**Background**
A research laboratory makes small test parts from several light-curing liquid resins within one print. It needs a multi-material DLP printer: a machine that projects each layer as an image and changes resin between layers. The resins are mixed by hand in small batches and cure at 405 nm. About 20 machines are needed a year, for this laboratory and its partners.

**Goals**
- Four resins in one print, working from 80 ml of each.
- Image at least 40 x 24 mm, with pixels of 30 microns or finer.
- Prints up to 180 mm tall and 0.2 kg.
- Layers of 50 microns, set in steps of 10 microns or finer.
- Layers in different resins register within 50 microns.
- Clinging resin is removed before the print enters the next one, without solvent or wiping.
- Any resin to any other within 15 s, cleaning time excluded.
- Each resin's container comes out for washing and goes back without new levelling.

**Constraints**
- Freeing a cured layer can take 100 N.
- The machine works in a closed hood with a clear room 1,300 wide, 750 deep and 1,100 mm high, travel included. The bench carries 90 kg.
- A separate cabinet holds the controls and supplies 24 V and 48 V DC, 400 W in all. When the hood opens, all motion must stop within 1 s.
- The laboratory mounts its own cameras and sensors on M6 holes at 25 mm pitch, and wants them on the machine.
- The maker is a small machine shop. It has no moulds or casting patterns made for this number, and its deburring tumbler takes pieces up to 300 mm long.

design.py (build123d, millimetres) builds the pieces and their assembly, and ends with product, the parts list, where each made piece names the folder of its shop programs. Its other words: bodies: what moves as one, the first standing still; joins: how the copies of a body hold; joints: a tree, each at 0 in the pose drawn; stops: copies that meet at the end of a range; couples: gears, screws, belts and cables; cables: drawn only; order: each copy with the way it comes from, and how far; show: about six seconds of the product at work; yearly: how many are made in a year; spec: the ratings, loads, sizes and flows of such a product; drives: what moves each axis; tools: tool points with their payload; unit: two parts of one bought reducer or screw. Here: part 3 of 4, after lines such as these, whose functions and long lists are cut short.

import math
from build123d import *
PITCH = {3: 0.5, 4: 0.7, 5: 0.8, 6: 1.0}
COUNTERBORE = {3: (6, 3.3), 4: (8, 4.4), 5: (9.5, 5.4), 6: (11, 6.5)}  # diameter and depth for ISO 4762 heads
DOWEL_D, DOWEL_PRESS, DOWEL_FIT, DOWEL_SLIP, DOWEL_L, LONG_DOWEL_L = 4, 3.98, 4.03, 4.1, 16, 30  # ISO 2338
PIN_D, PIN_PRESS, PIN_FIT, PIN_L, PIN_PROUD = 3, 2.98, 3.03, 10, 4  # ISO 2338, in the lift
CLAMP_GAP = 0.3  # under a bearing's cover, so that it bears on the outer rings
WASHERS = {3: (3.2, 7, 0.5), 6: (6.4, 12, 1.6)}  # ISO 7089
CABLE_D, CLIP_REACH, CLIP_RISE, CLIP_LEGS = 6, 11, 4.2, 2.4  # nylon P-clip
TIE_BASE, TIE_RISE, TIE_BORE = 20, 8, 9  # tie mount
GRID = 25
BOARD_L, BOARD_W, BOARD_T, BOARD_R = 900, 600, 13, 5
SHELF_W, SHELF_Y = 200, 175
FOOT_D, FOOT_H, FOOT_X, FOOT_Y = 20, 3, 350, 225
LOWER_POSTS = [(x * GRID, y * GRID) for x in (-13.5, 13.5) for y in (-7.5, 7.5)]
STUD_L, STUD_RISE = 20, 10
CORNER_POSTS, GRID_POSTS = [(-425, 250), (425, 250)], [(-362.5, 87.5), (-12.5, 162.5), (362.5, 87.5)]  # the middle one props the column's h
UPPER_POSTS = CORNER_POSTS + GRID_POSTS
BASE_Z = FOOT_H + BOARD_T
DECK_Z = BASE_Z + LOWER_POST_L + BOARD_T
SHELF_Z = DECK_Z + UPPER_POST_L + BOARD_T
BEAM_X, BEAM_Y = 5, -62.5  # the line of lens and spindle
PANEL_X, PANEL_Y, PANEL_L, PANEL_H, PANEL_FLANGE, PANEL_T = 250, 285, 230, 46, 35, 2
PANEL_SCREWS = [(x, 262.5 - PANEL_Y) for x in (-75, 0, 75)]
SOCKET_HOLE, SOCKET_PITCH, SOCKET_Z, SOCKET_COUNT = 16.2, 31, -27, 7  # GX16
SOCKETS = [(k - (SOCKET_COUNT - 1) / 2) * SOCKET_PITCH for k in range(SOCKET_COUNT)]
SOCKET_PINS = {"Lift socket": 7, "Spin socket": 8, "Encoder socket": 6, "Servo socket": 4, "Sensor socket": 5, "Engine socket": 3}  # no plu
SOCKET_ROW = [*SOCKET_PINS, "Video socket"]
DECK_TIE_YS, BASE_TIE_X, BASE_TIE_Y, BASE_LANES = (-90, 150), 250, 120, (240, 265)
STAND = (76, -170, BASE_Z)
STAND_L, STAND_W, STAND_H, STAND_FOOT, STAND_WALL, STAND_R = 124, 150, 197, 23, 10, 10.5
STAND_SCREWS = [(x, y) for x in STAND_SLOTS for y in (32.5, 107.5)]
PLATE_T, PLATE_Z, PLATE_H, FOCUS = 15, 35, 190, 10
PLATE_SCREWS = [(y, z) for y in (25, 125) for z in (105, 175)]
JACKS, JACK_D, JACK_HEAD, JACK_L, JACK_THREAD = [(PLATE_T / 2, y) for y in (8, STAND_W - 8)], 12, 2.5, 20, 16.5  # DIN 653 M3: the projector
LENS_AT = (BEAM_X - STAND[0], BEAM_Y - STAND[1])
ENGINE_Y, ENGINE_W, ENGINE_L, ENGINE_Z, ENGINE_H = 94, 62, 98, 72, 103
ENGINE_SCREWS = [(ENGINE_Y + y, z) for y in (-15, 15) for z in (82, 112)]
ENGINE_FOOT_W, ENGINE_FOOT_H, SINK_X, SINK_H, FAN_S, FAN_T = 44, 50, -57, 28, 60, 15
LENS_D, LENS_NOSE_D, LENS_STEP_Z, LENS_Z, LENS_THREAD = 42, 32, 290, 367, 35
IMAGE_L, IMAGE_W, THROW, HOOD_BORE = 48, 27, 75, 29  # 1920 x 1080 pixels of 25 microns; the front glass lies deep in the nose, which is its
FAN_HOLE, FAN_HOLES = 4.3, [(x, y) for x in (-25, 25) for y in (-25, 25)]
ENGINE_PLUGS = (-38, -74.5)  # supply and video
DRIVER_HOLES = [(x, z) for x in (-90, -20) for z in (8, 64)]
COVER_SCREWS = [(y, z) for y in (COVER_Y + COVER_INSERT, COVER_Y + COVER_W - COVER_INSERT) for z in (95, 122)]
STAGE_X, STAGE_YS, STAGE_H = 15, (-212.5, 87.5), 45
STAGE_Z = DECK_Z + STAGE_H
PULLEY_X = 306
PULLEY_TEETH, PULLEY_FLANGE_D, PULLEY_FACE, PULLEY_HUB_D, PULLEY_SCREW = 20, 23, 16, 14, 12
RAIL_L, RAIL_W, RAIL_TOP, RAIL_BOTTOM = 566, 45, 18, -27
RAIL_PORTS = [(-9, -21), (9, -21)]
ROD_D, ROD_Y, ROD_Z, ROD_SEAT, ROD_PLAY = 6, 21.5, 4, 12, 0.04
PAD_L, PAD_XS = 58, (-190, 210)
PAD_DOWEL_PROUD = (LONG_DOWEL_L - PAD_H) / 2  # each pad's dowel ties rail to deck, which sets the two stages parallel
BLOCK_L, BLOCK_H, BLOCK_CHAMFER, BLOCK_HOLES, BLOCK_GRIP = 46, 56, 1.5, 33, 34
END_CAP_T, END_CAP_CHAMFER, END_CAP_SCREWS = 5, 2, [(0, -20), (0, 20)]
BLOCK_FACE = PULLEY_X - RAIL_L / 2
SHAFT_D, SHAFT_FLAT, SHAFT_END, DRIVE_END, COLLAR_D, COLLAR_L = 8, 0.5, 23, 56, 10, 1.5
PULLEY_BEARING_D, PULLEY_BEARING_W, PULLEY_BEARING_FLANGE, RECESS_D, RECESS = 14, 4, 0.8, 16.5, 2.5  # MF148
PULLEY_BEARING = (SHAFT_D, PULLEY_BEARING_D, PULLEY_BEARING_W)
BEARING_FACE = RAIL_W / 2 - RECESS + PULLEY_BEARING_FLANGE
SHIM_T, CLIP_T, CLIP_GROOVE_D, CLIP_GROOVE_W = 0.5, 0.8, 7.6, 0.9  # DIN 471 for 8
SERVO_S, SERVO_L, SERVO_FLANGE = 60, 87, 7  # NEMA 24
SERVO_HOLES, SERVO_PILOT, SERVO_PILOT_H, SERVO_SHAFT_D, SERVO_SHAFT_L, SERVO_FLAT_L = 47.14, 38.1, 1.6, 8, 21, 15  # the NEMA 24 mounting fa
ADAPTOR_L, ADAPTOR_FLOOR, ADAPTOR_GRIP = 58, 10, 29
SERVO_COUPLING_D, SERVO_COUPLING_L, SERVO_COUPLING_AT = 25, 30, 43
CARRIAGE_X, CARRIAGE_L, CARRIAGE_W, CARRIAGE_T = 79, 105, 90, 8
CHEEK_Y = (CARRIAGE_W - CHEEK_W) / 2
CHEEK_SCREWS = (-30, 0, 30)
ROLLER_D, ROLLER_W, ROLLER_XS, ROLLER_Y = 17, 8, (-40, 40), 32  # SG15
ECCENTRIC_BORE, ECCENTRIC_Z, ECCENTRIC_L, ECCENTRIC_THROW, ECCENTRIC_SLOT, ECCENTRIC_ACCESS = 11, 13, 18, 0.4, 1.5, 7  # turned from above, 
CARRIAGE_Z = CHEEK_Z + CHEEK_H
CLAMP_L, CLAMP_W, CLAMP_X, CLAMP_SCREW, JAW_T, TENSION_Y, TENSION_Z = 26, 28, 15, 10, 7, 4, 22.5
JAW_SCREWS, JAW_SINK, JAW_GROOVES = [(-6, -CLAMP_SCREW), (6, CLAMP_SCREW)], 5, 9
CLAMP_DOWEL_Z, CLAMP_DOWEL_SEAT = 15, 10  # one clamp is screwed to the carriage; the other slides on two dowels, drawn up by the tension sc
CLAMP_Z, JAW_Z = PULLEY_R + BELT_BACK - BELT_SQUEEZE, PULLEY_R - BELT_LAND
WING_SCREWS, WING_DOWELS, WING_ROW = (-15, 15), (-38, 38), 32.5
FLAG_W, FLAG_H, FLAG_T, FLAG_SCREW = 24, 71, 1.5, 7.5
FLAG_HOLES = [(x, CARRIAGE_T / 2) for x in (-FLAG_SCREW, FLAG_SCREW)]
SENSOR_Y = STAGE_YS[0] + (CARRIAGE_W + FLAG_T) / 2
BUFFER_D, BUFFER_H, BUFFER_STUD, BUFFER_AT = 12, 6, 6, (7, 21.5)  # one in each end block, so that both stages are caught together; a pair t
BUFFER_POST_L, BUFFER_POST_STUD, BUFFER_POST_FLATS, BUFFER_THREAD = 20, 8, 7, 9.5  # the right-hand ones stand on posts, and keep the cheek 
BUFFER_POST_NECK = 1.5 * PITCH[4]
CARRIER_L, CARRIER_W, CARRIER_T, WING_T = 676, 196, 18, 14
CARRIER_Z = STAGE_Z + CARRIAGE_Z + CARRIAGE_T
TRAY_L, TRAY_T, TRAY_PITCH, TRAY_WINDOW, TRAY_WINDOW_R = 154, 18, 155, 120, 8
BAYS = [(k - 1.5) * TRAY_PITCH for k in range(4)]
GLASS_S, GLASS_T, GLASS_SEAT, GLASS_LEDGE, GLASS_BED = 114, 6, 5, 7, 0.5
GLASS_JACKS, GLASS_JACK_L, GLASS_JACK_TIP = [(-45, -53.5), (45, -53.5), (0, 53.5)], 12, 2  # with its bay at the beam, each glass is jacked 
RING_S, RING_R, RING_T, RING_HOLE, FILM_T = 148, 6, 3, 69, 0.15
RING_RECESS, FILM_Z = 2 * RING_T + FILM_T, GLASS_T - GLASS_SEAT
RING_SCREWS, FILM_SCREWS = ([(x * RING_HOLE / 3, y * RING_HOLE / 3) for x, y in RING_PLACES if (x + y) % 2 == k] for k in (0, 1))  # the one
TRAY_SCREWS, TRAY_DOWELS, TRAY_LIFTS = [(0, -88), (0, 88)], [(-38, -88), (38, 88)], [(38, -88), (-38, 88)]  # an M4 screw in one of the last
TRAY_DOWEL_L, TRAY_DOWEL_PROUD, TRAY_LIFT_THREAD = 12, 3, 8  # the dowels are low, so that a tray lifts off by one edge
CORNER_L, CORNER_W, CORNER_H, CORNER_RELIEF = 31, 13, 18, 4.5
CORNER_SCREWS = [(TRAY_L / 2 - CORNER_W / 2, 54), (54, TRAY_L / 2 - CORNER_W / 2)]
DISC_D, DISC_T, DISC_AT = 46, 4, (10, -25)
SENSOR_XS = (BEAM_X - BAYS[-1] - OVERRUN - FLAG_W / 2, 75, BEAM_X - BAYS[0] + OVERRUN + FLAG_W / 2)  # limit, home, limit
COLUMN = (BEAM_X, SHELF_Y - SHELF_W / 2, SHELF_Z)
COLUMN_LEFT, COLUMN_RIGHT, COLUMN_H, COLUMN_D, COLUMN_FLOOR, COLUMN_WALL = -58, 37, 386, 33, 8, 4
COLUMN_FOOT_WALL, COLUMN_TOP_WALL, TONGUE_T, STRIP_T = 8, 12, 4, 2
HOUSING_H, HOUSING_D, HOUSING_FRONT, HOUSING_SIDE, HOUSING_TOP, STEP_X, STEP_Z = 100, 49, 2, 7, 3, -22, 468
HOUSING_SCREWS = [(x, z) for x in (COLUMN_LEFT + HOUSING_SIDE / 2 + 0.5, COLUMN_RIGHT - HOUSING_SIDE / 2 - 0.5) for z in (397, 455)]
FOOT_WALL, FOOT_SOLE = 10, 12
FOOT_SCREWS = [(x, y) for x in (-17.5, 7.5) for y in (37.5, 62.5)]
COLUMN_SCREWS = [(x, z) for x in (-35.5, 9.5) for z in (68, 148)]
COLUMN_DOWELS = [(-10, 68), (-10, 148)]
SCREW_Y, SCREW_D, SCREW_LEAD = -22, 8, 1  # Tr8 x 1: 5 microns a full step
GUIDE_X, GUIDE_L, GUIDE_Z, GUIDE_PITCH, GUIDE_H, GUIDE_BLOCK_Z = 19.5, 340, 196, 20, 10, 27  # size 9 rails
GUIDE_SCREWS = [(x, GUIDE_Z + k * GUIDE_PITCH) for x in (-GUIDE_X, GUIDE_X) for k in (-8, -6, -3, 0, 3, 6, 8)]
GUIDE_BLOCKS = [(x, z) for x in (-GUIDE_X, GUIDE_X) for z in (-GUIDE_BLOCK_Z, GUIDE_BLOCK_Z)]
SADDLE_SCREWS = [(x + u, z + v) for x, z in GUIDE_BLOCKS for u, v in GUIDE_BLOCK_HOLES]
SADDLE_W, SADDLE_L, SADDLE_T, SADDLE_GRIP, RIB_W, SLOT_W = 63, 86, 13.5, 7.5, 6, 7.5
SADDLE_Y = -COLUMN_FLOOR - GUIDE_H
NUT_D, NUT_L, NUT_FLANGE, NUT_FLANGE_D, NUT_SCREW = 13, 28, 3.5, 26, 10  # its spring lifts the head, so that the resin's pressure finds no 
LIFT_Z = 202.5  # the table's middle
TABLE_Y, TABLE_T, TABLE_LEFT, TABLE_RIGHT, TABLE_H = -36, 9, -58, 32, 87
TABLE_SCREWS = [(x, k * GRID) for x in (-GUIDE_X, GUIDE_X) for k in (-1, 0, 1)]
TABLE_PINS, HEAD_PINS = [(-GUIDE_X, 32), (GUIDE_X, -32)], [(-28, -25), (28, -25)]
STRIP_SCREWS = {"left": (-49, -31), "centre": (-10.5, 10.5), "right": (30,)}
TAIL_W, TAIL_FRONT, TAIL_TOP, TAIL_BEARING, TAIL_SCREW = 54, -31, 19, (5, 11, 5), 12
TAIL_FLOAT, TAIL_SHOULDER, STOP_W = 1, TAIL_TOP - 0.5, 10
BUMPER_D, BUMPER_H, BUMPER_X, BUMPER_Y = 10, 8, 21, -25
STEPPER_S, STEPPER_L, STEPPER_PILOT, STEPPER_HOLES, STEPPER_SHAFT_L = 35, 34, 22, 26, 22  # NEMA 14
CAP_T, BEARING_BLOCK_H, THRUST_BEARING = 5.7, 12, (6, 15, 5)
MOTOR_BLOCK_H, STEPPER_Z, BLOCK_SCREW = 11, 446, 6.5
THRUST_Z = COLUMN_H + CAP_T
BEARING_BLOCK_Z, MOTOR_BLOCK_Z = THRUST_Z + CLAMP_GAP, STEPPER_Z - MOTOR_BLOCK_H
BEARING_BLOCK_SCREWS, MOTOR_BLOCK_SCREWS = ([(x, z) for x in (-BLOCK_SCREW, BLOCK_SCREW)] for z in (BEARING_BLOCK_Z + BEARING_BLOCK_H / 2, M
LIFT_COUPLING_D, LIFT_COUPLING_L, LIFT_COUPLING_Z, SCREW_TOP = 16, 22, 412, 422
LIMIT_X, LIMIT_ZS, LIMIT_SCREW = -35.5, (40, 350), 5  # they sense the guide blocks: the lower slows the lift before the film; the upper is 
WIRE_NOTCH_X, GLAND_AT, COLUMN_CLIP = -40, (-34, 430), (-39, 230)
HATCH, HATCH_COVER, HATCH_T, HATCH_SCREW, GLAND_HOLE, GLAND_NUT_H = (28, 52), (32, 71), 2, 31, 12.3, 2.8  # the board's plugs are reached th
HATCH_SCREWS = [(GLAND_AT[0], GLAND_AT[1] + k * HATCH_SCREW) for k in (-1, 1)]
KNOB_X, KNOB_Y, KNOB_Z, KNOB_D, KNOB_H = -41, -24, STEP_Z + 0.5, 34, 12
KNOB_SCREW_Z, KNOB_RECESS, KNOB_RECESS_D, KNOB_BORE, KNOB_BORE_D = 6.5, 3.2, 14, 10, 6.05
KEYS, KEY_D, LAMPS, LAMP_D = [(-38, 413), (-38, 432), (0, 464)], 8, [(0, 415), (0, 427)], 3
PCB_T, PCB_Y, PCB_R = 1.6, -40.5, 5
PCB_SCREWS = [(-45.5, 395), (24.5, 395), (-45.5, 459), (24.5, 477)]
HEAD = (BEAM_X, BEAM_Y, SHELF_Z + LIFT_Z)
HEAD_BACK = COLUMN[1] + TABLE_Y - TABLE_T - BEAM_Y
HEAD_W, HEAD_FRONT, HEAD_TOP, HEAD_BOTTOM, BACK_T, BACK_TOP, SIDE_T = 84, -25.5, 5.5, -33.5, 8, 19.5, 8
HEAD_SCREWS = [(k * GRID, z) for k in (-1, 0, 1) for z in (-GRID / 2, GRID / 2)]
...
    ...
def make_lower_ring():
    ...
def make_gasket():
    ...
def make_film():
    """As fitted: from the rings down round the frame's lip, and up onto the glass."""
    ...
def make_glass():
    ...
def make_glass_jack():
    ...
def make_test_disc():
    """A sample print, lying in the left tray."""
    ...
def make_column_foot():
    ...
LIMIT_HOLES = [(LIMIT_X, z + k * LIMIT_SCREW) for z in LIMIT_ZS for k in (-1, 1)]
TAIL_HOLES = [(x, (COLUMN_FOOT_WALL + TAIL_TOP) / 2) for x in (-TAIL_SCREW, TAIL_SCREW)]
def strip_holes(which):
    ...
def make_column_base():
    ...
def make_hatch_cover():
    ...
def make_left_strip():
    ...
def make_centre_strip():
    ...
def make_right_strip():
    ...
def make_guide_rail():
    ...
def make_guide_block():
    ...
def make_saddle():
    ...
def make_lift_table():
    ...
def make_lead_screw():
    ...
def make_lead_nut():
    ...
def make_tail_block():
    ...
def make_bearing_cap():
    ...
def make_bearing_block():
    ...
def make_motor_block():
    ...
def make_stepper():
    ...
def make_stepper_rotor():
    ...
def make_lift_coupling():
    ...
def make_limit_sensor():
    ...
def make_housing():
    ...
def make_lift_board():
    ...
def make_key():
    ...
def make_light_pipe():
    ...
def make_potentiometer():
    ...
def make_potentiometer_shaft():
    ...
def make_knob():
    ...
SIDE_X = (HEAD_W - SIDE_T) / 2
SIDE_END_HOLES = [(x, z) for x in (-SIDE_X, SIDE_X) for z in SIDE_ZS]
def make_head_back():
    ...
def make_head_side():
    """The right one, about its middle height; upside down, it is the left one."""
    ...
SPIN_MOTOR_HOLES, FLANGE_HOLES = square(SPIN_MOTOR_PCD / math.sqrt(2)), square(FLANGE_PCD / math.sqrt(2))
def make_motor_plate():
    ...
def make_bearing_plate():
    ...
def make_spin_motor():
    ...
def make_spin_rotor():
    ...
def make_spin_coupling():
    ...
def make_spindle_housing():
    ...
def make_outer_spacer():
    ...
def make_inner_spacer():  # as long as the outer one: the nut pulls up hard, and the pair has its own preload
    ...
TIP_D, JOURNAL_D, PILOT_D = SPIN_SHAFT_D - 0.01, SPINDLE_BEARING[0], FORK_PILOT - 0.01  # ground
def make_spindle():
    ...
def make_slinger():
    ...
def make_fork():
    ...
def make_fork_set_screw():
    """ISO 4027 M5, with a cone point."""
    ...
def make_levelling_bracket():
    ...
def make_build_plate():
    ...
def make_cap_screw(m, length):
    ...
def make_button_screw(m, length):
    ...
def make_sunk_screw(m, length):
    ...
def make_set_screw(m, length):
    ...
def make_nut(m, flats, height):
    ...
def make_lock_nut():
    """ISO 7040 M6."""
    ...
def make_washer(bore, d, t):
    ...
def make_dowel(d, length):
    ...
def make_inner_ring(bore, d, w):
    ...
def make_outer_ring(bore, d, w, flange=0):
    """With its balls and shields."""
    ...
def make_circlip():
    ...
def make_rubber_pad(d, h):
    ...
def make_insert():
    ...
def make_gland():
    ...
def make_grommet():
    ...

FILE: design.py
def make_tie_mount():
    """With its tie; the cable runs along y."""
    with BuildPart() as mount:
        Box(TIE_BASE, TIE_BASE, 3, align=ABOVE)
        with BuildSketch(Plane.XZ):
            with Locations((0, TIE_RISE)):
                Circle(TIE_BORE / 2 + 1.1)
                Circle(TIE_BORE / 2, mode=CUT)
        extrude(amount=1.8, both=True)
    return mount.part


def make_cable_clip():
    """The cable runs along y, and the screw stands on the origin."""
    with BuildPart() as clip:
        with BuildSketch(Plane.XZ):
            with Locations((-CLIP_REACH, CLIP_RISE)):
                Circle(CLIP_RISE)
            with Locations((-CLIP_REACH, 0)):
                Rectangle(CLIP_REACH + 5, CLIP_LEGS, align=Align.MIN)
            with Locations((-CLIP_REACH, CLIP_RISE)):
                Circle(CABLE_D / 2, mode=CUT)
        extrude(amount=5, both=True)
        drilled([(0, 0, CLIP_LEGS)], UP, 5.3, CLIP_LEGS)
    return clip.part

# ================================================================ where each copy stands
def within(frames, places):
    """The same places in each of several frames."""
    return [frame * place for frame in frames for place in places]


def spots(points):
    return [Pos(*p) for p in points]


TURNED, FORWARD = Rot(0, 0, 180), Rot(90, 0, 0)
BENCH, LIFT, TOOL = [Pos(*STAND)], [Pos(*COLUMN)], [Pos(*HEAD)]
STAGES = [Pos(STAGE_X, y, STAGE_Z) for y in STAGE_YS]
END_BLOCKS = within(STAGES, [Pos(-PULLEY_X, 0, 0), Pos(PULLEY_X, 0, 0) * TURNED])
AXLES = within(STAGES, [Pos(x, 0, 0) * FORWARD for x in (-PULLEY_X, PULLEY_X)])
BUFFER_SEATS = within(END_BLOCKS, facing([(BLOCK_FACE, *BUFFER_AT)], RIGHT))
DRIVEN = 1  # the front right axle
AXLE_BEARINGS = within(AXLES, facing([(0, 0, BEARING_FACE - PULLEY_BEARING_W)], UP) + facing([(0, 0, PULLEY_BEARING_W - BEARING_FACE)], DOWN))
ADAPTOR, SERVO_COUPLING = [AXLES[DRIVEN] * Pos(0, 0, RAIL_W / 2)], [AXLES[DRIVEN] * Pos(0, 0, SERVO_COUPLING_AT)]
CARRIAGES = [Pos(CARRIAGE_X, STAGE_YS[0], STAGE_Z), Pos(CARRIAGE_X, STAGE_YS[1], STAGE_Z) * TURNED]
ROLLERS = within(CARRIAGES, [Pos(x, y, ROD_Z) for y in (ROLLER_Y, -ROLLER_Y) for x in ROLLER_XS])
CLAMPS = within(CARRIAGES, [Pos(CLAMP_X, 0, 0), Pos(-CLAMP_X, 0, 0) * TURNED])
CARRIER = Pos(CARRIAGE_X, BEAM_Y, CARRIER_Z)
TRAYS = [CARRIER * Pos(x, 0, CARRIER_T) for x in BAYS]
TRAY_RIMS = within(TRAYS, [Pos(0, 0, TRAY_T) * Rot(0, 0, 90 * k) for k in range(4)])
SADDLE, LEAD_SCREW = [LIFT[0] * Pos(0, 0, LIFT_Z)], [LIFT[0] * Pos(0, SCREW_Y, 0)]
STRIPS = within(LIFT, [Pos(0, -COLUMN_D, 0) * FORWARD])
THRUST_BEARINGS = within(LEAD_SCREW, [Pos(0, 0, THRUST_Z + k * THRUST_BEARING[2]) for k in (0, 1)])
HATCH_SEAT = within(LIFT, [Location(Plane((GLAND_AT[0], 0, GLAND_AT[1]), LEFT, BACK))])
POT = within(LIFT, [Pos(KNOB_X, KNOB_Y, STEP_Z - HOUSING_TOP)])
SPIN = [TOOL[0] * TURNED]  # the coupling's set screws face the open front, the fork's the back
SPINDLE_BEARINGS = within(TOOL, [Pos(0, 0, SPINDLE_SEAT), Pos(0, 0, SPINDLE_TOP - SPINDLE_BEARING[2])])
PANEL = [Pos(PANEL_X, PANEL_Y, DECK_Z - BOARD_T)]
PANEL_SOCKETS = within(PANEL, facing([(x, -PANEL_T, SOCKET_Z) for x in SOCKETS], BACK))
CABLE_CLIPS = within(LIFT, [Location(Plane((GRID, TABLE_Y - TABLE_T, LIFT_Z + 1.5 * GRID), UP, FRONT)), Location(Plane((COLUMN_CLIP[0], 0, COLUMN_CLIP[1]), RIGHT, BACK))])
STAND_WASHERS = within(BENCH, facing(level(STAND_SCREWS, STAND_FOOT), UP))
FOCUS_WASHERS = within(BENCH, facing(across(PLATE_SCREWS, PLATE_T + STAND_WALL), RIGHT))
FOOT_WASHERS = within(LIFT, facing(level(FOOT_SCREWS, FOOT_SOLE), UP))
LEVEL_WASHERS = within(TOOL, [p for x, way in ((-1, LEFT), (1, RIGHT)) for p in facing([(x * (LEVEL_W / 2 + LEVEL_T), 0, z) for z in LEVEL_SCREW_ZS], way)])
DECK_TIES = [Pos(PANEL_X + x, y, DECK_Z - BOARD_T) * Rot(0, 180, 0) for x in SOCKETS[2:5] for y in DECK_TIE_YS]
BASE_TIES = [Pos(STAND[0] + x, BASE_TIE_Y, BASE_Z) for x in ENGINE_PLUGS] + [Pos(BASE_TIE_X, y, BASE_Z) * Rot(0, 0, 90) for y in BASE_LANES]
SINK = {m: depth for m, (d, depth) in COUNTERBORE.items()}
ON_WASHER = [Pos(0, 0, WASHERS[6][2])]

PLACES = {
    "Base board": [Pos(0, 0, BASE_Z)],
    "Foot": [Pos(x, y, FOOT_H) for x in (-FOOT_X, FOOT_X) for y in (-FOOT_Y, FOOT_Y)],
    "Lower post": spots(level(LOWER_POSTS, BASE_Z)),
    "Deck board": [Pos(0, 0, DECK_Z)],
    "Upper post": spots(level(UPPER_POSTS, DECK_Z)),
    "Shelf board": [Pos(0, SHELF_Y, SHELF_Z)],
    "Socket panel": PANEL,
    **{name: [place] for name, place in zip(SOCKET_ROW, PANEL_SOCKETS)},
    "Grommet": spots(level(DECK_GROMMETS, DECK_Z)),
    "Deck tie mount": DECK_TIES,
    "Base tie mount": BASE_TIES,
    "Socket nut": within(PANEL_SOCKETS, [Pos(0, 0, PANEL_T)]),
    "Angle bracket": BENCH,
    "Stand washer": STAND_WASHERS,
    "Focus washer": FOCUS_WASHERS,
    "Projector plate": BENCH,
    "Focus jack": within(BENCH, facing(level(JACKS, STAND_FOOT + JACK_HEAD), DOWN)),
    "Light engine": BENCH,
    "Lens": within(BENCH, [Pos(*LENS_AT, 0)]),
    "Engine board": within(BENCH, [Pos(0, ENGINE_Y - ENGINE_W / 2, ENGINE_Z)]),
    "Engine fan": within(BENCH, [Pos(SINK_X, ENGINE_Y, ENGINE_Z - SINK_H)]),
    "Projector cover": BENCH,
    "Cover insert": within(BENCH, facing(across(COVER_SCREWS, 0), RIGHT)),
    "Rail": STAGES,
    "Guide rod": within([STAGES[0], STAGES[1] * TURNED], [Pos(0, y, ROD_Z) * Rot(0, 90, 0) for y in (ROD_Y, -ROD_Y)]),
    "Rail pad": within(STAGES, [Pos(x, 0, RAIL_BOTTOM) for x in PAD_XS]),
    "Pad dowel": within(STAGES, [Pos(x, 0, -STAGE_H - PAD_DOWEL_PROUD) for x in PAD_XS]),
    "End block": END_BLOCKS,
    "End cap": within(END_BLOCKS, [Location(Plane((BLOCK_FACE - BLOCK_L, 0, 0), FRONT, LEFT))]),
    "Pulley": within(END_BLOCKS, [FORWARD]),
    "Pulley bearing": AXLE_BEARINGS,
    "Pulley bearing inner ring": AXLE_BEARINGS,
    "Idler shaft": AXLES[:DRIVEN] + AXLES[DRIVEN + 1:],
    "Drive shaft": [AXLES[DRIVEN]],
    "Shim": within(AXLES, facing([(0, 0, -BEARING_FACE)], DOWN)),
    "Circlip": within(AXLES, facing([(0, 0, -BEARING_FACE - SHIM_T)], DOWN)),
    "Belt": STAGES,
    "Motor adaptor": ADAPTOR,
    "Servo coupling": SERVO_COUPLING,
    "Servo": within(ADAPTOR, [Pos(0, 0, ADAPTOR_L)]),
    "Servo rotor": within(ADAPTOR, [Pos(0, 0, ADAPTOR_L)]),
    "Buffer post": BUFFER_SEATS[1::2],
    "Buffer": [seat * Pos(0, 0, k % 2 * BUFFER_POST_L) for k, seat in enumerate(BUFFER_SEATS)],
    "Slot sensor": [Pos(x, SENSOR_Y, DECK_Z) for x in SENSOR_XS],
    "Front cheek": CARRIAGES,
    "Rear cheek": CARRIAGES,
    "Roller hub": ROLLERS,
    "Roller": ROLLERS,
    "Roller eccentric": within(CARRIAGES, [Pos(x, y, ECCENTRIC_Z) * Rot(0, 0, 180 if x < 0 else 0) for x, y in ECCENTRICS]),
    "Carriage plate": within(CARRIAGES, [Pos(0, 0, CARRIAGE_Z)]),
    "Belt clamp": CLAMPS,
    "Belt jaw": within(CLAMPS, [Pos(0, 0, JAW_Z)]),
    "Clamp dowel": within(CLAMPS, facing([(CLAMP_DOWEL_SEAT - CLAMP_L / 2, TENSION_Y, CLAMP_DOWEL_Z)], LEFT)),
    "Flag": within(CARRIAGES[:1], [Pos(0, CARRIAGE_W / 2 + FLAG_T, CARRIAGE_Z) * FORWARD]),
    "Wing dowel": within(CARRIAGES[:1], [Pos(x, 0, CARRIAGE_Z) for x in WING_DOWELS]),
    "Carrier": [CARRIER],
    "Glass jack": within(TRAYS, facing(level(GLASS_JACKS, -GLASS_SEAT - GLASS_JACK_L), DOWN)),
    "Glass": within(TRAYS, [Pos(0, 0, -GLASS_SEAT)]),
    "Tray dowel": within(TRAYS, spots(level(TRAY_DOWELS, TRAY_DOWEL_PROUD - TRAY_DOWEL_L))),
    "Tray frame": TRAYS,
    "Corner block": TRAY_RIMS,
    "Splash pane": TRAY_RIMS,
    "Lower ring": TRAYS,
    "Film": TRAYS,
    "Upper ring": within(TRAYS, [Pos(0, 0, RING_T + FILM_T)]),
    "Gasket": within(TRAYS, [Pos(0, 0, RING_RECESS)]),
    "Test disc": [TRAYS[0] * Pos(*DISC_AT, FILM_Z + FILM_T)],
    "Column foot": LIFT,
    "Foot washer": FOOT_WASHERS,
    "Column dowel": within(LIFT, facing(upright(COLUMN_DOWELS, FOOT_WALL), FRONT)),
    "Column base": LIFT,
    "Guide rail": within(LIFT, [Pos(x, -COLUMN_FLOOR, GUIDE_Z) for x in (-GUIDE_X, GUIDE_X)]),
    "Guide block": within(SADDLE, spots(upright(GUIDE_BLOCKS, -COLUMN_FLOOR))),
    "Limit sensor": within(LIFT, [Pos(LIMIT_X, -COLUMN_FLOOR, z) for z in LIMIT_ZS]),
    "Saddle": SADDLE,
    "Lead screw": LEAD_SCREW,
    "Lead nut": within(SADDLE, [Pos(0, SCREW_Y, SADDLE_L / 2)]),
    "Tail block": LIFT,
    "Tail bearing": within(LEAD_SCREW, [Pos(0, 0, TAIL_SHOULDER - TAIL_BEARING[2])]),
    "Tail bearing inner ring": within(LEAD_SCREW, [Pos(0, 0, TAIL_SHOULDER - TAIL_BEARING[2])]),
    "Bumper": within(LIFT, spots([(x, BUMPER_Y, COLUMN_H - COLUMN_TOP_WALL) for x in (-BUMPER_X, BUMPER_X)])),
    "Bearing cap": within(LEAD_SCREW, [Pos(0, 0, COLUMN_H)]),
    "Thrust bearing": THRUST_BEARINGS,
    "Thrust bearing inner ring": THRUST_BEARINGS,
    "Thrust nut": within(THRUST_BEARINGS[1:], [Pos(0, 0, THRUST_BEARING[2])]),
    "Bearing block": within(LEAD_SCREW, [Pos(0, 0, BEARING_BLOCK_Z)]),
    "Motor block": within(LEAD_SCREW, [Pos(0, 0, MOTOR_BLOCK_Z)]),
    "Lift coupling": within(LEAD_SCREW, [Pos(0, 0, LIFT_COUPLING_Z) * TURNED]),
    "Stepper": within(LEAD_SCREW, [Pos(0, 0, STEPPER_Z)]),
    "Stepper rotor": within(LEAD_SCREW, [Pos(0, 0, STEPPER_Z)]),
    "Left strip": STRIPS,
    "Centre strip": STRIPS,
    "Right strip": STRIPS,
    "Lift table": within(SADDLE, [Pos(0, TABLE_Y, 0)]),
    "Table dowel": within(SADDLE, facing(upright(TABLE_PINS, TABLE_Y - PIN_PROUD + PIN_L), FRONT)),
    "Hatch cover": HATCH_SEAT,
    "Gland": within(HATCH_SEAT, [Pos(0, 0, HATCH_T)]),
    "Gland nut": within(HATCH_SEAT, [Pos(0, 0, -GLAND_NUT_H)]),
    "Housing": LIFT,
    "Light pipe": within(LIFT, facing(upright(LAMPS, -HOUSING_D), FRONT)),
    "Lift board": within(LIFT, [Pos(0, PCB_Y, COLUMN_H) * FORWARD]),
    "Key": within(LIFT, [Pos(x, PCB_Y - PCB_T, z) * FORWARD for x, z in KEYS]),
    "Potentiometer": POT,
    "Potentiometer shaft": POT,
    "Potentiometer nut": within(POT, [Pos(0, 0, HOUSING_TOP)]),
    "Knob": within(LIFT, [Pos(KNOB_X, KNOB_Y, KNOB_Z)]),
    "Cable clip": CABLE_CLIPS,
    "Head back": within(TOOL, [Pos(0, HEAD_BACK, 0)]),
    "Head dowel": within(TOOL, facing(upright(HEAD_PINS, HEAD_BACK + PIN_PROUD - PIN_L), BACK)),
    "Head side": within(TOOL, [Rot(0, turn, 0) * Pos(SIDE_X, 0, way * (HEAD_TOP + HEAD_BOTTOM) / 2) for turn, way in ((0, 1), (180, -1))]),
    "Motor plate": within(TOOL, [Pos(0, 0, HEAD_TOP)]),
    "Bearing plate": within(TOOL, [Pos(0, 0, HEAD_BOTTOM)]),
    "Spin motor": within(TOOL, [Pos(0, 0, HEAD_TOP)]),
    "Spin rotor": within(SPIN, [Pos(0, 0, HEAD_TOP)]),
    "Spin coupling": within(SPIN, [Pos(0, 0, SPIN_COUPLING_Z)]),
    "Spindle housing": within(TOOL, [Pos(0, 0, HEAD_BOTTOM - CLAMP_GAP)]),
    "Spindle bearing": SPINDLE_BEARINGS,
    "Spindle bearing inner ring": SPINDLE_BEARINGS,
    "Outer spacer": within(SPINDLE_BEARINGS[:1], [Pos(0, 0, SPINDLE_BEARING[2])]),
    "Inner spacer": within(SPINDLE_BEARINGS[:1], [Pos(0, 0, SPINDLE_BEARING[2])]),
    "Spindle": SPIN,
    "Spindle nut": within(TOOL, [Pos(0, 0, SPINDLE_TOP)]),
    "Slinger": within(TOOL, [Pos(0, 0, FORK_Z)]),
    "Fork": within(TOOL, [Pos(0, 0, FORK_Z)]),
    "Fork set screw": within(TOOL, facing([(0, PILOT_D / 2 - DIMPLE + DIMPLE_OFFSET + LOCK_TIP / 2 + LOCK_L, FORK_Z + LOCK_Z)], BACK)),
    "Levelling bracket": within(TOOL, [Pos(0, 0, LEVEL_Z)]),
    "Levelling washer": LEVEL_WASHERS,
    "Plate dowel": within(TOOL, spots(level(BUILD_PINS, LEVEL_Z + LEVEL_FLOOR - BUILD_PIN_L))),
    "Build plate": within(TOOL, [Pos(0, 0, BUILD_Z)]),
}


def set_screws(frames, length, rows):
    """Set screws along +y whose tips stand on flats: rows of (the flat's y, z)."""
    return within(frames, facing([(0, flat + length, z) for flat, z in rows], BACK))


CAP, BUTTON, SUNK, SET = "ISO4762", "ISO7380", "ISO10642", "ISO4026"
FLAT = SHAFT_D / 2 - SHAFT_FLAT
SCREWS = {  # standard, thread, length, places; studs, the spindle's nut and all fixed set screws and screws of the head get medium threadlocker; those that are set again have a nylon patch
    "Post stud": (SET, 6, STUD_L, spots(level(LOWER_POSTS, BASE_Z + STUD_RISE))),
    "Shelf stud": (SET, 6, STUD_L, spots(level(GRID_POSTS, SHELF_Z - BOARD_T + STUD_L - STUD_RISE))),
    "Deck screw": (CAP, 6, 16, facing(level(LOWER_POSTS, DECK_Z - SINK[6]), UP)),
    "Post screw": (CAP, 6, 16, facing(level(UPPER_POSTS, DECK_Z - BOARD_T + SINK[6]), DOWN)),
    "Shelf screw": (CAP, 6, 16, facing(level(CORNER_POSTS, SHELF_Z - SINK[6]), UP)),
    "Panel screw": (CAP, 6, 12, within(PANEL, facing(level(PANEL_SCREWS, -PANEL_T), DOWN))),
    "Stand screw": (CAP, 6, 35, within(STAND_WASHERS, ON_WASHER)),
    "Focus screw": (CAP, 6, 25, within(FOCUS_WASHERS, ON_WASHER)),
    "Engine screw": (CAP, 4, 16, within(BENCH, facing(across(ENGINE_SCREWS, PLATE_T - SINK[4]), RIGHT))),
    "Fan screw": (CAP, 4, 20, within(PLACES["Engine fan"], facing(level(FAN_HOLES, -FAN_T), DOWN))),
    "Driver screw": (CAP, 3, 12, within(PLACES["Engine board"], facing(upright(DRIVER_HOLES, -7.6), FRONT))),
    "Cover screw": (CAP, 3, 16, within(BENCH, facing(across(COVER_SCREWS, PLATE_T - SINK[3]), RIGHT))),
    "Rail screw": (CAP, 6, 35, facing(level(PAD_HOLES, DECK_Z - BOARD_T + SINK[6]), DOWN)),
    "End block screw": (CAP, 5, 45, within(END_BLOCKS, facing(across(RAIL_PORTS, BLOCK_FACE - BLOCK_GRIP), LEFT))),
    "End cap screw": (CAP, 3, 8, within(PLACES["End cap"], spots(level(END_CAP_SCREWS, END_CAP_T - SINK[3])))),
    "Pulley screw": (SET, 3, 3, within(PLACES["Pulley"], facing([(0, FLAT + 3, -PULLEY_SCREW)], BACK) + facing([(SHAFT_D / 2 + 3, 0, -PULLEY_SCREW)], RIGHT))),
    "Adaptor screw": (CAP, 4, 35, within(ADAPTOR, spots(level(square(BLOCK_HOLES), ADAPTOR_GRIP)))),
    "Servo screw": (CAP, 4, 16, within(PLACES["Servo"], spots(level(square(SERVO_HOLES), SERVO_FLANGE)))),
    "Servo coupling screw": (SET, 4, 6, set_screws(SERVO_COUPLING, 6, [(FLAT, 6), (SERVO_SHAFT_D / 2 - SHAFT_FLAT, SERVO_COUPLING_L - 6)])),
    "Sensor screw": (CAP, 3, 10, spots(level(SENSOR_HOLES, DECK_Z + 3))),
    "Roller screw": (BUTTON, 5, 20, within(ROLLERS, facing([(0, 0, -ROLLER_W / 2)], DOWN))),
    "Cheek screw": (CAP, 5, 12, within(CARRIAGES, [Pos(x, y, CARRIAGE_Z + CARRIAGE_T - SINK[5]) for y in (CHEEK_Y, -CHEEK_Y) for x in CHEEK_SCREWS])),
    "Jaw screw": (CAP, 3, 25, within(CLAMPS, spots(level(JAW_SCREWS, CARRIAGE_Z - JAW_SINK)))),
    "Clamp screw": (CAP, 3, 12, within(CARRIAGES, spots(level(CLAMP_HOLES, CARRIAGE_Z + CARRIAGE_T - SINK[3])))),
    "Tension screw": (CAP, 3, 35, within(CLAMPS, facing([(CLAMP_L / 2 - SINK[3], TENSION_Y, TENSION_Z)], RIGHT))),
    "Flag screw": (BUTTON, 3, 6, within(CARRIAGES[:1], facing([(x, CARRIAGE_W / 2 + FLAG_T, CARRIAGE_Z + z) for x, z in FLAG_HOLES], BACK))),
    "Wing screw": (CAP, 5, 16, within(CARRIAGES, [Pos(x, -WING_ROW, CARRIAGE_Z + CARRIAGE_T + WING_T - SINK[5]) for x in WING_SCREWS])),
    "Ring screw": (SUNK, 3, 12, within(TRAYS, facing(level(RING_SCREWS, 0), DOWN))),
    "Film screw": (SUNK, 3, 6, within(TRAYS, facing(level(FILM_SCREWS, 0), DOWN))),
    "Corner screw": (CAP, 3, 20, within(PLACES["Corner block"], spots(level(CORNER_SCREWS, CORNER_H - SINK[3])))),
    "Tray screw": (CAP, 4, 25, within(TRAYS, spots(level(TRAY_SCREWS, TRAY_T - SINK[4])))),
    "Foot screw": (CAP, 6, 25, within(FOOT_WASHERS, ON_WASHER)),
    "Column screw": (CAP, 5, 16, within(LIFT, facing(upright(COLUMN_SCREWS, FOOT_WALL), BACK))),
    "Guide screw": (CAP, 3, 10, within(LIFT, facing(upright(GUIDE_SCREWS, -COLUMN_FLOOR - 3), FRONT))),
    "Limit screw": (CAP, 3, 14, within(LIFT, facing(upright(LIMIT_HOLES, -COLUMN_FLOOR - 8), FRONT))),
    "Saddle screw": (CAP, 3, 10, within(SADDLE, facing(upright(SADDLE_SCREWS, SADDLE_Y - SADDLE_GRIP), FRONT))),
    "Lead nut screw": (CAP, 3, 8, within(PLACES["Lead nut"], [Pos(x, 0, NUT_FLANGE) for x in (-NUT_SCREW, NUT_SCREW)])),
    "Tail screw": (CAP, 3, 25, within(LIFT, facing(upright(TAIL_HOLES, TAIL_FRONT + 4), FRONT))),
    "Bearing cap screw": (CAP, 3, 10, within(PLACES["Bearing cap"], facing(level(square(STEPPER_HOLES), SINK[3]), DOWN))),
    "Bearing block screw": (SUNK, 3, 10, within(LIFT, facing(upright(BEARING_BLOCK_SCREWS, 0), BACK))),
    "Stepper screw": (CAP, 3, 14, within(PLACES["Motor block"], facing(level(square(STEPPER_HOLES), 0), DOWN))),
    "Lift coupling screw": (SET, 3, 5, set_screws(PLACES["Lift coupling"], 5, [(2, 4), (2, LIFT_COUPLING_L - 4)])),
    "Motor block screw": (SUNK, 3, 10, within(LIFT, facing(upright(MOTOR_BLOCK_SCREWS, 0), BACK))),
    "Strip screw": (BUTTON, 3, 8, within(STRIPS, [Pos(x, y, STRIP_T) for which in STRIP_SCREWS for x, y in strip_holes(which)])),
    "Table screw": (CAP, 3, 12, within(PLACES["Lift table"], facing(upright(TABLE_SCREWS, SINK[3] - TABLE_T), FRONT))),
    "Board screw": (CAP, 3, 5, within(LIFT, facing(upright(PCB_SCREWS, PCB_Y), BACK))),
    "Housing screw": (SUNK, 3, 10, within(LIFT, facing(upright(HOUSING_SCREWS, 0), BACK))),
    "Hatch screw": (BUTTON, 3, 6, within(LIFT, facing(upright(HATCH_SCREWS, HATCH_T), BACK))),
    "Knob screw": (SET, 3, 8, set_screws(PLACES["Knob"], 8, [(2.5, KNOB_SCREW_Z)])),
    "Clip screw": (BUTTON, 5, 10, within(CABLE_CLIPS, [Pos(0, 0, CLIP_LEGS)])),
    "Head screw": (CAP, 5, 10, within(PLACES["Head back"], facing(upright(HEAD_SCREWS, SINK[5] - BACK_T), FRONT))),
    "Side screw": (CAP, 3, 12, within(PLACES["Head back"], facing(upright(SIDE_END_HOLES, -SINK[3]), BACK))),
    "Plate screw": (SUNK, 3, 14, within(TOOL, [p for z in SIDE_ZS for x, way in ((-1, LEFT), (1, RIGHT)) for p in facing([(x * HEAD_W / 2, y, z) for y in SIDE_YS], way)])),
    "Spin motor screw": (CAP, 3, 10, within(TOOL, facing(level(SPIN_MOTOR_HOLES, HEAD_TOP - DECK_T), DOWN))),
    "Flange screw": (CAP, 3, 10, within(TOOL, spots(level(FLANGE_HOLES, HEAD_BOTTOM + BEARING_PAD_T - FLANGE_SINK)))),
    "Spin coupling screw": (SET, 4, 5, set_screws(PLACES["Spin coupling"], 5, [(FLAT, 4.5), (FLAT, SPIN_COUPLING_L - 4.5)])),
    "Levelling screw": (BUTTON, 3, 12, within(LEVEL_WASHERS, [Pos(0, 0, WASHERS[3][2])])),
    "Build plate screw": (CAP, 3, 10, within(TOOL, spots(level(BUILD_SCREWS, LEVEL_Z + LEVEL_FLOOR)))),
}
PLACES.update({name: row[3] for name, row in SCREWS.items()})


def make_screw(name):
    standard, m, length, places = SCREWS[name]
    return {CAP: make_cap_screw, BUTTON: make_button_screw, SUNK: make_sunk_screw, SET: make_set_screw}[standard](m, length)


def copies(name, piece):
    return [place * piece for place in PLACES[name]]

if __name__ == "__main__":
    assembly = Compound(children=[
        *copies("Base board", make_base_board()),  # Base board
        *copies("Foot", make_rubber_pad(FOOT_D, FOOT_H)),  # Foot
        *copies("Lower post", make_lower_post()),  # Lower post
        *copies("Deck board", make_deck_board()),  # Deck board
        *copies("Upper post", make_upper_post()),  # Upper post
        *copies("Shelf board", make_shelf_board()),  # Shelf board
        *copies("Socket panel", make_socket_panel()),  # Socket panel
        *copies("Lift socket", make_socket("Lift socket")),  # Lift socket
        *copies("Spin socket", make_socket("Spin socket")),  # Spin socket
        *copies("Encoder socket", make_socket("Encoder socket")),  # Encoder socket
        *copies("Servo socket", make_socket("Servo socket")),  # Servo socket
        *copies("Sensor socket", make_socket("Sensor socket")),  # Sensor socket
        *copies("Engine socket", make_socket("Engine socket")),  # Engine socket
        *copies("Video socket", make_socket("Video socket")),  # Video socket
        *copies("Grommet", make_grommet()),  # Grommet
        *copies("Deck tie mount", make_tie_mount()),  # Deck tie mount
        *copies("Base tie mount", make_tie_mount()),  # Base tie mount
        *copies("Socket nut", make_nut(16, 18, 2)),  # Socket nut
        *copies("Angle bracket", make_angle_bracket()),  # Angle bracket
        *copies("Stand washer", make_washer(*WASHERS[6])),  # Stand washer
        *copies("Focus washer", make_washer(*WASHERS[6])),  # Focus washer
        *copies("Projector plate", make_projector_plate()),  # Projector plate
        *copies("Focus jack", make_focus_jack()),  # Focus jack
        *copies("Light engine", make_light_engine()),  # Light engine
        *copies("Lens", make_lens()),  # Lens
        *copies("Engine board", make_engine_board()),  # Engine board
        *copies("Engine fan", make_engine_fan()),  # Engine fan
        *copies("Projector cover", make_projector_cover()),  # Projector cover
        *copies("Cover insert", make_insert()),  # Cover insert
        *copies("Rail", make_rail()),  # Rail
        *copies("Guide rod", make_guide_rod()),  # Guide rod
        *copies("Rail pad", make_rail_pad()),  # Rail pad
        *copies("Pad dowel", make_dowel(DOWEL_D, LONG_DOWEL_L)),  # Pad dowel
        *copies("End block", make_end_block()),  # End block
        *copies("End cap", make_end_cap()),  # End cap
        *copies("Pulley", make_pulley()),  # Pulley
        *copies("Pulley bearing", make_outer_ring(*PULLEY_BEARING, PULLEY_BEARING_FLANGE)),  # Pulley bearing
        *copies("Pulley bearing inner ring", make_inner_ring(*PULLEY_BEARING)),  # Pulley bearing inner ring
        *copies("Idler shaft", make_idler_shaft()),  # Idler shaft
        *copies("Drive shaft", make_drive_shaft()),  # Drive shaft
        *copies("Shim", make_washer(SHAFT_D, COLLAR_D, SHIM_T)),  # Shim
        *copies("Circlip", make_circlip()),  # Circlip
        *copies("Belt", make_belt()),  # Belt
        *copies("Motor adaptor", make_motor_adaptor()),  # Motor adaptor
        *copies("Servo coupling", make_servo_coupling()),  # Servo coupling
        *copies("Servo", make_servo()),  # Servo
        *copies("Servo rotor", make_servo_rotor()),  # Servo rotor
        *copies("Buffer post", make_buffer_post()),  # Buffer post
        *copies("Buffer", make_buffer()),  # Buffer
        *copies("Slot sensor", make_slot_sensor()),  # Slot sensor
        *copies("Front cheek", make_front_cheek()),  # Front cheek
        *copies("Rear cheek", make_rear_cheek()),  # Rear cheek
        *copies("Roller hub", make_roller_hub()),  # Roller hub
        *copies("Roller", make_roller()),  # Roller
        *copies("Roller eccentric", make_roller_eccentric()),  # Roller eccentric
        *copies("Carriage plate", make_carriage_plate()),  # Carriage plate
        *copies("Belt clamp", make_belt_clamp()),  # Belt clamp
        *copies("Belt jaw", make_belt_jaw()),  # Belt jaw
        *copies("Clamp dowel", make_dowel(DOWEL_D, LONG_DOWEL_L)),  # Clamp dowel
        *copies("Flag", make_flag()),  # Flag
        *copies("Wing dowel", make_dowel(DOWEL_D, DOWEL_L)),  # Wing dowel
        *copies("Carrier", make_carrier()),  # Carrier
        *copies("Glass jack", make_glass_jack()),  # Glass jack
        *copies("Glass", make_glass()),  # Glass
        *copies("Tray dowel", make_dowel(DOWEL_D, TRAY_DOWEL_L)),  # Tray dowel
        *copies("Tray frame", make_tray_frame()),  # Tray frame
        *copies("Corner block", make_corner_block()),  # Corner block
        *copies("Splash pane", make_splash_pane()),  # Splash pane
        *copies("Lower ring", make_lower_ring()),  # Lower ring
        *copies("Film", make_film()),  # Film
        *copies("Upper ring", make_upper_ring()),  # Upper ring
        *copies("Gasket", make_gasket()),  # Gasket
        *copies("Test disc", make_test_disc()),  # Test disc
        *copies("Column foot", make_column_foot()),  # Column foot
        *copies("Foot washer", make_washer(*WASHERS[6])),  # Foot washer
        *copies("Column dowel", make_dowel(DOWEL_D, DOWEL_L)),  # Column dowel
        *copies("Column base", make_column_base()),  # Column base
        *copies("Guide rail", make_guide_rail()),  # Guide rail
        *copies("Guide block", make_guide_block()),  # Guide block
        *copies("Limit sensor", make_limit_sensor()),  # Limit sensor
        *copies("Saddle", make_saddle()),  # Saddle
        *copies("Lead screw", make_lead_screw()),  # Lead screw
        *copies("Lead nut", make_lead_nut()),  # Lead nut
        *copies("Tail block", make_tail_block()),  # Tail block
        *copies("Tail bearing", make_outer_ring(*TAIL_BEARING)),  # Tail bearing
        *copies("Tail bearing inner ring", make_inner_ring(*TAIL_BEARING)),  # Tail bearing inner ring
        *copies("Bumper", make_rubber_pad(BUMPER_D, BUMPER_H)),  # Bumper
        *copies("Bearing cap", make_bearing_cap()),  # Bearing cap
        *copies("Thrust bearing", make_outer_ring(*THRUST_BEARING)),  # Thrust bearing
        *copies("Thrust bearing inner ring", make_inner_ring(*THRUST_BEARING)),  # Thrust bearing inner ring
        *copies("Thrust nut", make_lock_nut()),  # Thrust nut
        *copies("Bearing block", make_bearing_block()),  # Bearing block
        *copies("Motor block", make_motor_block()),  # Motor block
        *copies("Lift coupling", make_lift_coupling()),  # Lift coupling
        *copies("Stepper", make_stepper()),  # Stepper
        *copies("Stepper rotor", make_stepper_rotor()),  # Stepper rotor
        *copies("Left strip", make_left_strip()),  # Left strip
        *copies("Centre strip", make_centre_strip()),  # Centre strip
        *copies("Right strip", make_right_strip()),  # Right strip
        *copies("Lift table", make_lift_table()),  # Lift table
        *copies("Table dowel", make_dowel(PIN_D, PIN_L)),  # Table dowel
        *copies("Hatch cover", make_hatch_cover()),  # Hatch cover
        *copies("Gland", make_gland()),  # Gland
        *copies("Gland nut", make_nut(12, 15, GLAND_NUT_H)),  # Gland nut
        *copies("Housing", make_housing()),  # Housing
        *copies("Light pipe", make_light_pipe()),  # Light pipe
        *copies("Lift board", make_lift_board()),  # Lift board
        *copies("Key", make_key()),  # Key
        *copies("Potentiometer", make_potentiometer()),  # Potentiometer
        *copies("Potentiometer shaft", make_potentiometer_shaft()),  # Potentiometer shaft
        *copies("Potentiometer nut", make_nut(7, 10, 2)),  # Potentiometer nut
        *copies("Knob", make_knob()),  # Knob
        *copies("Cable clip", make_cable_clip()),  # Cable clip
        *copies("Head back", make_head_back()),  # Head back
        *copies("Head dowel", make_dowel(PIN_D, PIN_L)),  # Head dowel
        *copies("Head side", make_head_side()),  # Head side
        *copies("Motor plate", make_motor_plate()),  # Motor plate
        *copies("Bearing plate", make_bearing_plate()),  # Bearing plate
        *copies("Spin motor", make_spin_motor()),  # Spin motor
        *copies("Spin rotor", make_spin_rotor()),  # Spin rotor
        *copies("Spin coupling", make_spin_coupling()),  # Spin coupling
        *copies("Spindle housing", make_spindle_housing()),  # Spindle housing
        *copies("Spindle bearing", make_outer_ring(*SPINDLE_BEARING)),  # Spindle bearing
        *copies("Spindle bearing inner ring", make_inner_ring(*SPINDLE_BEARING)),  # Spindle bearing inner ring
        *copies("Outer spacer", make_outer_spacer()),  # Outer spacer
        *copies("Inner spacer", make_inner_spacer()),  # Inner spacer
        *copies("Spindle", make_spindle()),  # Spindle
        *copies("Spindle nut", make_nut(JOURNAL_D, *SPINDLE_NUT)),  # Spindle nut
        *copies("Slinger", make_slinger()),  # Slinger
        *copies("Fork", make_fork()),  # Fork
        *copies("Fork set screw", make_fork_set_screw()),  # Fork set screw
        *copies("Levelling bracket", make_levelling_bracket()),  # Levelling bracket
        *copies("Levelling washer", make_washer(*WASHERS[3])),  # Levelling washer
        *copies("Plate dowel", make_dowel(PIN_D, BUILD_PIN_L)),  # Plate dowel
        *copies("Build plate", make_build_plate()),  # Build plate
        *copies("Post stud", make_screw("Post stud")),  # Post stud
        *copies("Shelf stud", make_screw("Shelf stud")),  # Shelf stud
        *copies("Deck screw", make_screw("Deck screw")),  # Deck screw
        *copies("Post screw", make_screw("Post screw")),  # Post screw
        *copies("Shelf screw", make_screw("Shelf screw")),  # Shelf screw
        *copies("Panel screw", make_screw("Panel screw")),  # Panel screw
        *copies("Stand screw", make_screw("Stand screw")),  # Stand screw
        *copies("Focus screw", make_screw("Focus screw")),  # Focus screw
        *copies("Engine screw", make_screw("Engine screw")),  # Engine screw
        *copies("Fan screw", make_screw("Fan screw")),  # Fan screw
        *copies("Driver screw", make_screw("Driver screw")),  # Driver screw
        *copies("Cover screw", make_screw("Cover screw")),  # Cover screw
        *copies("Rail screw", make_screw("Rail screw")),  # Rail screw
        *copies("End block screw", make_screw("End block screw")),  # End block screw
        *copies("End cap screw", make_screw("End cap screw")),  # End cap screw
        *copies("Pulley screw", make_screw("Pulley screw")),  # Pulley screw
        *copies("Adaptor screw", make_screw("Adaptor screw")),  # Adaptor screw
        *copies("Servo screw", make_screw("Servo screw")),  # Servo screw
        *copies("Servo coupling screw", make_screw("Servo coupling screw")),  # Servo coupling screw
        *copies("Sensor screw", make_screw("Sensor screw")),  # Sensor screw
        *copies("Roller screw", make_screw("Roller screw")),  # Roller screw
        *copies("Cheek screw", make_screw("Cheek screw")),  # Cheek screw
        *copies("Jaw screw", make_screw("Jaw screw")),  # Jaw screw
        *copies("Clamp screw", make_screw("Clamp screw")),  # Clamp screw
        *copies("Tension screw", make_screw("Tension screw")),  # Tension screw
        *copies("Flag screw", make_screw("Flag screw")),  # Flag screw
        *copies("Wing screw", make_screw("Wing screw")),  # Wing screw
        *copies("Ring screw", make_screw("Ring screw")),  # Ring screw
        *copies("Film screw", make_screw("Film screw")),  # Film screw
        *copies("Corner screw", make_screw("Corner screw")),  # Corner screw
        *copies("Tray screw", make_screw("Tray screw")),  # Tray screw
        *copies("Foot screw", make_screw("Foot screw")),  # Foot screw
        *copies("Column screw", make_screw("Column screw")),  # Column screw
        *copies("Guide screw", make_screw("Guide screw")),  # Guide screw
        *copies("Limit screw", make_screw("Limit screw")),  # Limit screw
        *copies("Saddle screw", make_screw("Saddle screw")),  # Saddle screw
        *copies("Lead nut screw", make_screw("Lead nut screw")),  # Lead nut screw
        *copies("Tail screw", make_screw("Tail screw")),  # Tail screw
        *copies("Bearing cap screw", make_screw("Bearing cap screw")),  # Bearing cap screw
        *copies("Bearing block screw", make_screw("Bearing block screw")),  # Bearing block screw
        *copies("Stepper screw", make_screw("Stepper screw")),  # Stepper screw
        *copies("Lift coupling screw", make_screw("Lift coupling screw")),  # Lift coupling screw
        *copies("Motor block screw", make_screw("Motor block screw")),  # Motor block screw
        *copies("Strip screw", make_screw("Strip screw")),  # Strip screw
        *copies("Table screw", make_screw("Table screw")),  # Table screw
        *copies("Board screw", make_screw("Board screw")),  # Board screw
        *copies("Housing screw", make_screw("Housing screw")),  # Housing screw
        *copies("Hatch screw", make_screw("Hatch screw")),  # Hatch screw
        *copies("Knob screw", make_screw("Knob screw")),  # Knob screw
        *copies("Clip screw", make_screw("Clip screw")),  # Clip screw
        *copies("Head screw", make_screw("Head screw")),  # Head screw
        *copies("Side screw", make_screw("Side screw")),  # Side screw
        *copies("Plate screw", make_screw("Plate screw")),  # Plate screw
        *copies("Spin motor screw", make_screw("Spin motor screw")),  # Spin motor screw
        *copies("Flange screw", make_screw("Flange screw")),  # Flange screw
        *copies("Spin coupling screw", make_screw("Spin coupling screw")),  # Spin coupling screw
        *copies("Levelling screw", make_screw("Levelling screw")),  # Levelling screw
        *copies("Build plate screw", make_screw("Build plate screw")),  # Build plate screw
    ])


# ================================================================ product
def every(*names):
    return [f"{name}-{k + 1}" for name in names for k in range(len(PLACES[name]))]


def share(name, k, of):
    """The k-th of several equal shares of a piece's copies."""
    size = len(PLACES[name]) // of
    return every(name)[k * size:(k + 1) * size]


def place_of(copy):
    name, number = copy.rsplit("-", 1)
    return PLACES[name][int(number) - 1]


def at(copy):
    return [round(v, 3) for v in place_of(copy).position]


def put(pieces, way=UP, travel=40):
    return {"put": every(pieces) if isinstance(pieces, str) else pieces, "from": list(way), "travel": travel}


def along_axis(pieces, travel=None):
    """Steps that bring screws and rings in along their own axes, one step for each direction."""
    ways = {}
    for copy in every(pieces) if isinstance(pieces, str) else pieces:
        ways.setdefault(tuple(round(v) for v in place_of(copy).z_axis.direction), []).append(copy)
    return [put(group, way, travel or SCREWS[group[0].rsplit("-", 1)[0]][2] + 25) for way, group in ways.items()]


def group(name, steps, way, travel):
    return [{"group": name, "steps": steps}, put([f"@{name}"], way, travel)]


def pairs(first, second, how):
    """Joins the copies of first, in equal shares, to the copies of second."""
    hosts = every(second)
    return [[copy, host, how] for k, host in enumerate(hosts) for copy in share(first, k, len(hosts))]


def made(folder, material, finish):
    return {"folder": folder, "material": material, "finish": finish}


def bought(name, material, finish, grams, *threads, **more):
    return {"bought": name, "material": material, "finish": finish, "grams": grams, **({"threads": list(threads)} if threads else {}), **more}


def thread(male, d, start, way, length, pitch=None):
    return {"male": male, "d": d, "pitch": pitch or PITCH[d], "from": list(start), "to": [p + length * w for p, w in zip(start, way)]}


def breadboard_unit(width, grams, holes):
    return bought(f"optical breadboard {BOARD_L} x {width} x {BOARD_T}, M6 on a {GRID} mm grid", "aluminium", BOARD_GREY, grams, *[thread(False, 6, p, DOWN, BOARD_T) for p in level(holes, 0)])


def coupling_unit(name, d, length, m, screw, grams):
    return bought(name, "aluminium", "aluminium", grams, *[thread(False, m, (0, d / 2, z), FRONT, d / 2 - 2.5) for z in (screw, length - screw)])


ALUMINIUM, SHEET, STAINLESS = "aluminium 6061-T6", "aluminium 5052-H32", "stainless steel 303"
BOARD_GREY, BLACK, DARK, GREY, BRIGHT = "#656a66 anodised aluminium", "#161616 anodised aluminium", "#403f3d anodised aluminium", "#7b7a77 anodised aluminium", "#e4e2e0 anodised aluminium"
ANODISED = {
    BOARD_GREY: ["Deck board"],
    BLACK: ["Angle bracket"],
    DARK: ["Motor adaptor", "Carriage plate", "Column base", "Saddle", "Lift table", "Tail block", "Bearing cap", "Bearing block", "Motor block", "Housing"],
    GREY: ["Projector plate", "Rail", "Rail pad", "End block", "End cap", "Belt clamp", "Belt jaw", "Column foot", "Fork"],
    BRIGHT: ["Carrier", "Tray frame", "Corner block", "Head back", "Head side", "Motor plate", "Bearing plate", "Spindle housing", "Slinger", "Levelling bracket", "Build plate"],
    "#b50d10 anodised aluminium": ["Front cheek", "Rear cheek"],
    "#e3d826 anodised aluminium": ["Knob"],
}
MADE = {name: (ALUMINIUM, finish) for finish, names in ANODISED.items() for name in names}
MADE.update({name: (STAINLESS, "stainless steel") for name in ("Lower post", "Upper post", "Idler shaft", "Drive shaft", "Roller eccentric", "Outer spacer", "Inner spacer")})
MADE.update({name: (SHEET, DARK) for name in ("Left strip", "Centre strip", "Right strip", "Socket panel", "Flag", "Hatch cover")})
MADE.update({name: (SHEET, BRIGHT) for name in ("Lower ring", "Upper ring")})
MADE.update({"Spindle": ("stainless steel 420", "stainless steel"), "Projector cover": ("ASA", "#a9abad paint"), "Gasket": ("rubber EPDM", "black rubber"), "Splash pane": ("PC", "clear"), "Test disc": ("resin", "#7d1ca3 plastic"), "Lift board": ("FR4", "green")})

SERVO = f"closed-loop stepper motor NEMA 24, 87 long, 48 V, 2.8 N m, 4.2 A, rotor 840 g cm2, with encoder, holes on a {SERVO_HOLES} square, pilot {SERVO_PILOT}, D shaft {SERVO_SHAFT_D} x {SERVO_SHAFT_L}"  # the shuttle weighs on it as 12 rotors
SPIN_MOTOR = "brushless servo motor 46 x 74, 48 V 100 W, 0.1 N m, 10000 rpm, 17-bit encoder"
STEPPER = "stepper motor NEMA 14, 34 long, 0.18 N m, 0.8 A"
GUIDE = "profile rail miniature 9, 340 long, with two carriages of 1.86 kN"
SCREW_SET = "lead screw Tr8 x 1 with machined ends and anti-backlash bronze flange nut, 35 N spring"
ROLLER = "track roller SG15, 5 x 17 x 8, grooved for a 6 mm rod"
FLANGED = "flanged ball bearing MF148ZZ, 8 x 14 x 4"
THRUST = "angular contact ball bearing 719/6, 6 x 15 x 5"
SPINDLE_UNIT = "angular contact ball bearing 71902 AC 2RZ, 15 x 28 x 7, 25 degrees, sealed, matched pair, 100 N preload"
JOG = "potentiometer 9 mm, 10 k linear, centre detent, M7 bush"
SOCKET_THREAD = thread(True, 16, (0, 0, 0), UP, 11.5, 1)
BOUGHT = {
    "Base board": breadboard_unit(BOARD_W, 18080, LOWER_POSTS + [(STAND[0] + x, STAND[1] + y) for x, y in STAND_SCREWS]),
    "Shelf board": breadboard_unit(SHELF_W, 6020, [(x, y - SHELF_Y) for x, y in GRID_POSTS + [(COLUMN[0] + u, COLUMN[1] + v) for u, v in FOOT_SCREWS]]),
    "Foot": {"bought": f"FOOT {FOOT_D}x{FOOT_H}"},
    "Buffer": bought(f"rubber buffer {BUFFER_D} x {BUFFER_H}, 70 Shore A, with steel stud M4 x {BUFFER_STUD}", "rubber", "black rubber", 2, thread(True, 4, (0, 0, 0), DOWN, BUFFER_STUD)),
    "Buffer post": bought(f"male-female hexagon standoff M4 x {BUFFER_POST_L} + {BUFFER_POST_STUD}, {BUFFER_POST_FLATS} across flats, brass", "brass", "nickel", 7.21,
                          thread(True, 4, (0, 0, -BUFFER_POST_NECK), DOWN, BUFFER_POST_STUD - BUFFER_POST_NECK), thread(False, 4, (0, 0, BUFFER_POST_L), DOWN, BUFFER_POST_STUD)),
    "Bumper": {"bought": f"FOOT {BUMPER_D}x{BUMPER_H}"},
    **{name: bought(f"GX16 panel socket, {pins} pins, 125 V, {7 if pins < 4 else 5} A a pin", "zinc alloy, nickel plated", "nickel", 11.7, SOCKET_THREAD) for name, pins in SOCKET_PINS.items()},
    "Grommet": bought("rubber grommet for a 20 mm hole, 20 x 15, 1.5 mm panel", "rubber", "black rubber", 1.9, flexible=True),
    **{name: bought("self-adhesive tie mount 20 x 20, with cable tie 3.6", "PA6", "black plastic", 1.3) for name in ("Deck tie mount", "Base tie mount")},
    "Video socket": bought("micro HDMI feed-through socket, M16 panel mount", "zinc alloy, nickel plated", "nickel", 12, SOCKET_THREAD),
    "Socket nut": bought("panel nut M16 x 1", "brass, nickel plated", "nickel", 1.4, thread(False, 16, (0, 0, 0), UP, 2, 1)),
    **{name: {"bought": "ISO7089 M6"} for name in ("Stand washer", "Focus washer", "Foot washer")},
    "Levelling washer": {"bought": "ISO7089 M3"},
    "Light engine": bought("DLP light engine 405 nm, 1920 x 1080 mirrors of 5.4 microns, LED 20 W, with heat sink", "aluminium", "black paint", 950, *[thread(False, 4, p, LEFT, 10) for p in across(ENGINE_SCREWS, 0)],
                           *[thread(False, 4, (SINK_X + x, ENGINE_Y + y, ENGINE_Z - SINK_H), UP, 7) for x, y in FAN_HOLES], *[thread(False, 3, (x, ENGINE_Y - ENGINE_W / 2, ENGINE_Z + z), BACK, 6) for x, z in DRIVER_HOLES],
                           thread(False, LENS_THREAD, (*LENS_AT, ENGINE_Z + ENGINE_H), DOWN, 7, 0.75)),
    "Lens": bought(f"projection lens for 405 nm, 25 micron pixels, field {IMAGE_L} x {IMAGE_W} at a working distance of {THROW}, with hood, M35 x 0.75", "aluminium and glass", "#77787a anodised aluminium", 420, thread(True, LENS_THREAD, (0, 0, ENGINE_Z + ENGINE_H), DOWN, 6, 0.75)),
    "Engine board": bought("driver module for the light engine, 24 V 50 W, video and trigger inputs", "FR4", "green", 45),
    "Engine fan": bought("60 mm fan, 15 deep, 12 V 0.13 A, 28 m3/h", "PBT", "black plastic", 41),
    "Cover insert": {"bought": "INSERT M3x4"},
    "Focus jack": bought(f"knurled thumb screw DIN 653 M3 x {JACK_L}", "steel", "blackened steel", 3, thread(True, 3, (0, 0, 0), DOWN, JACK_L)),
    "Guide rod": bought(f"hardened and ground shaft {ROD_D} h6 x {RAIL_L + 2 * ROD_SEAT - 1}", "hardened shaft steel", "blackened steel", 131),
    "Pulley": bought("timing pulley HTD 3M, 20 teeth, for a 15 belt, bore 8", "aluminium", "aluminium", 11, thread(False, 3, (0, PULLEY_HUB_D / 2, -PULLEY_SCREW), FRONT, 3),
                     thread(False, 3, (PULLEY_HUB_D / 2, 0, -PULLEY_SCREW), LEFT, 3)),
    "Pulley bearing": bought(FLANGED, "bearing steel", "steel", 1.7),
    "Pulley bearing inner ring": bought(FLANGED, "bearing steel", "steel", 0.7),
    "Shim": bought("precision shim ring for miniature bearings, 8 x 10 x 0.5", "spring steel", "steel", 0.1),  # it bears on the inner ring alone
    "Circlip": bought("shaft circlip DIN 471 8 x 0.8, groove 7.6 x 0.9", "spring steel", "blackened spring steel", 0.24, flexible=True),
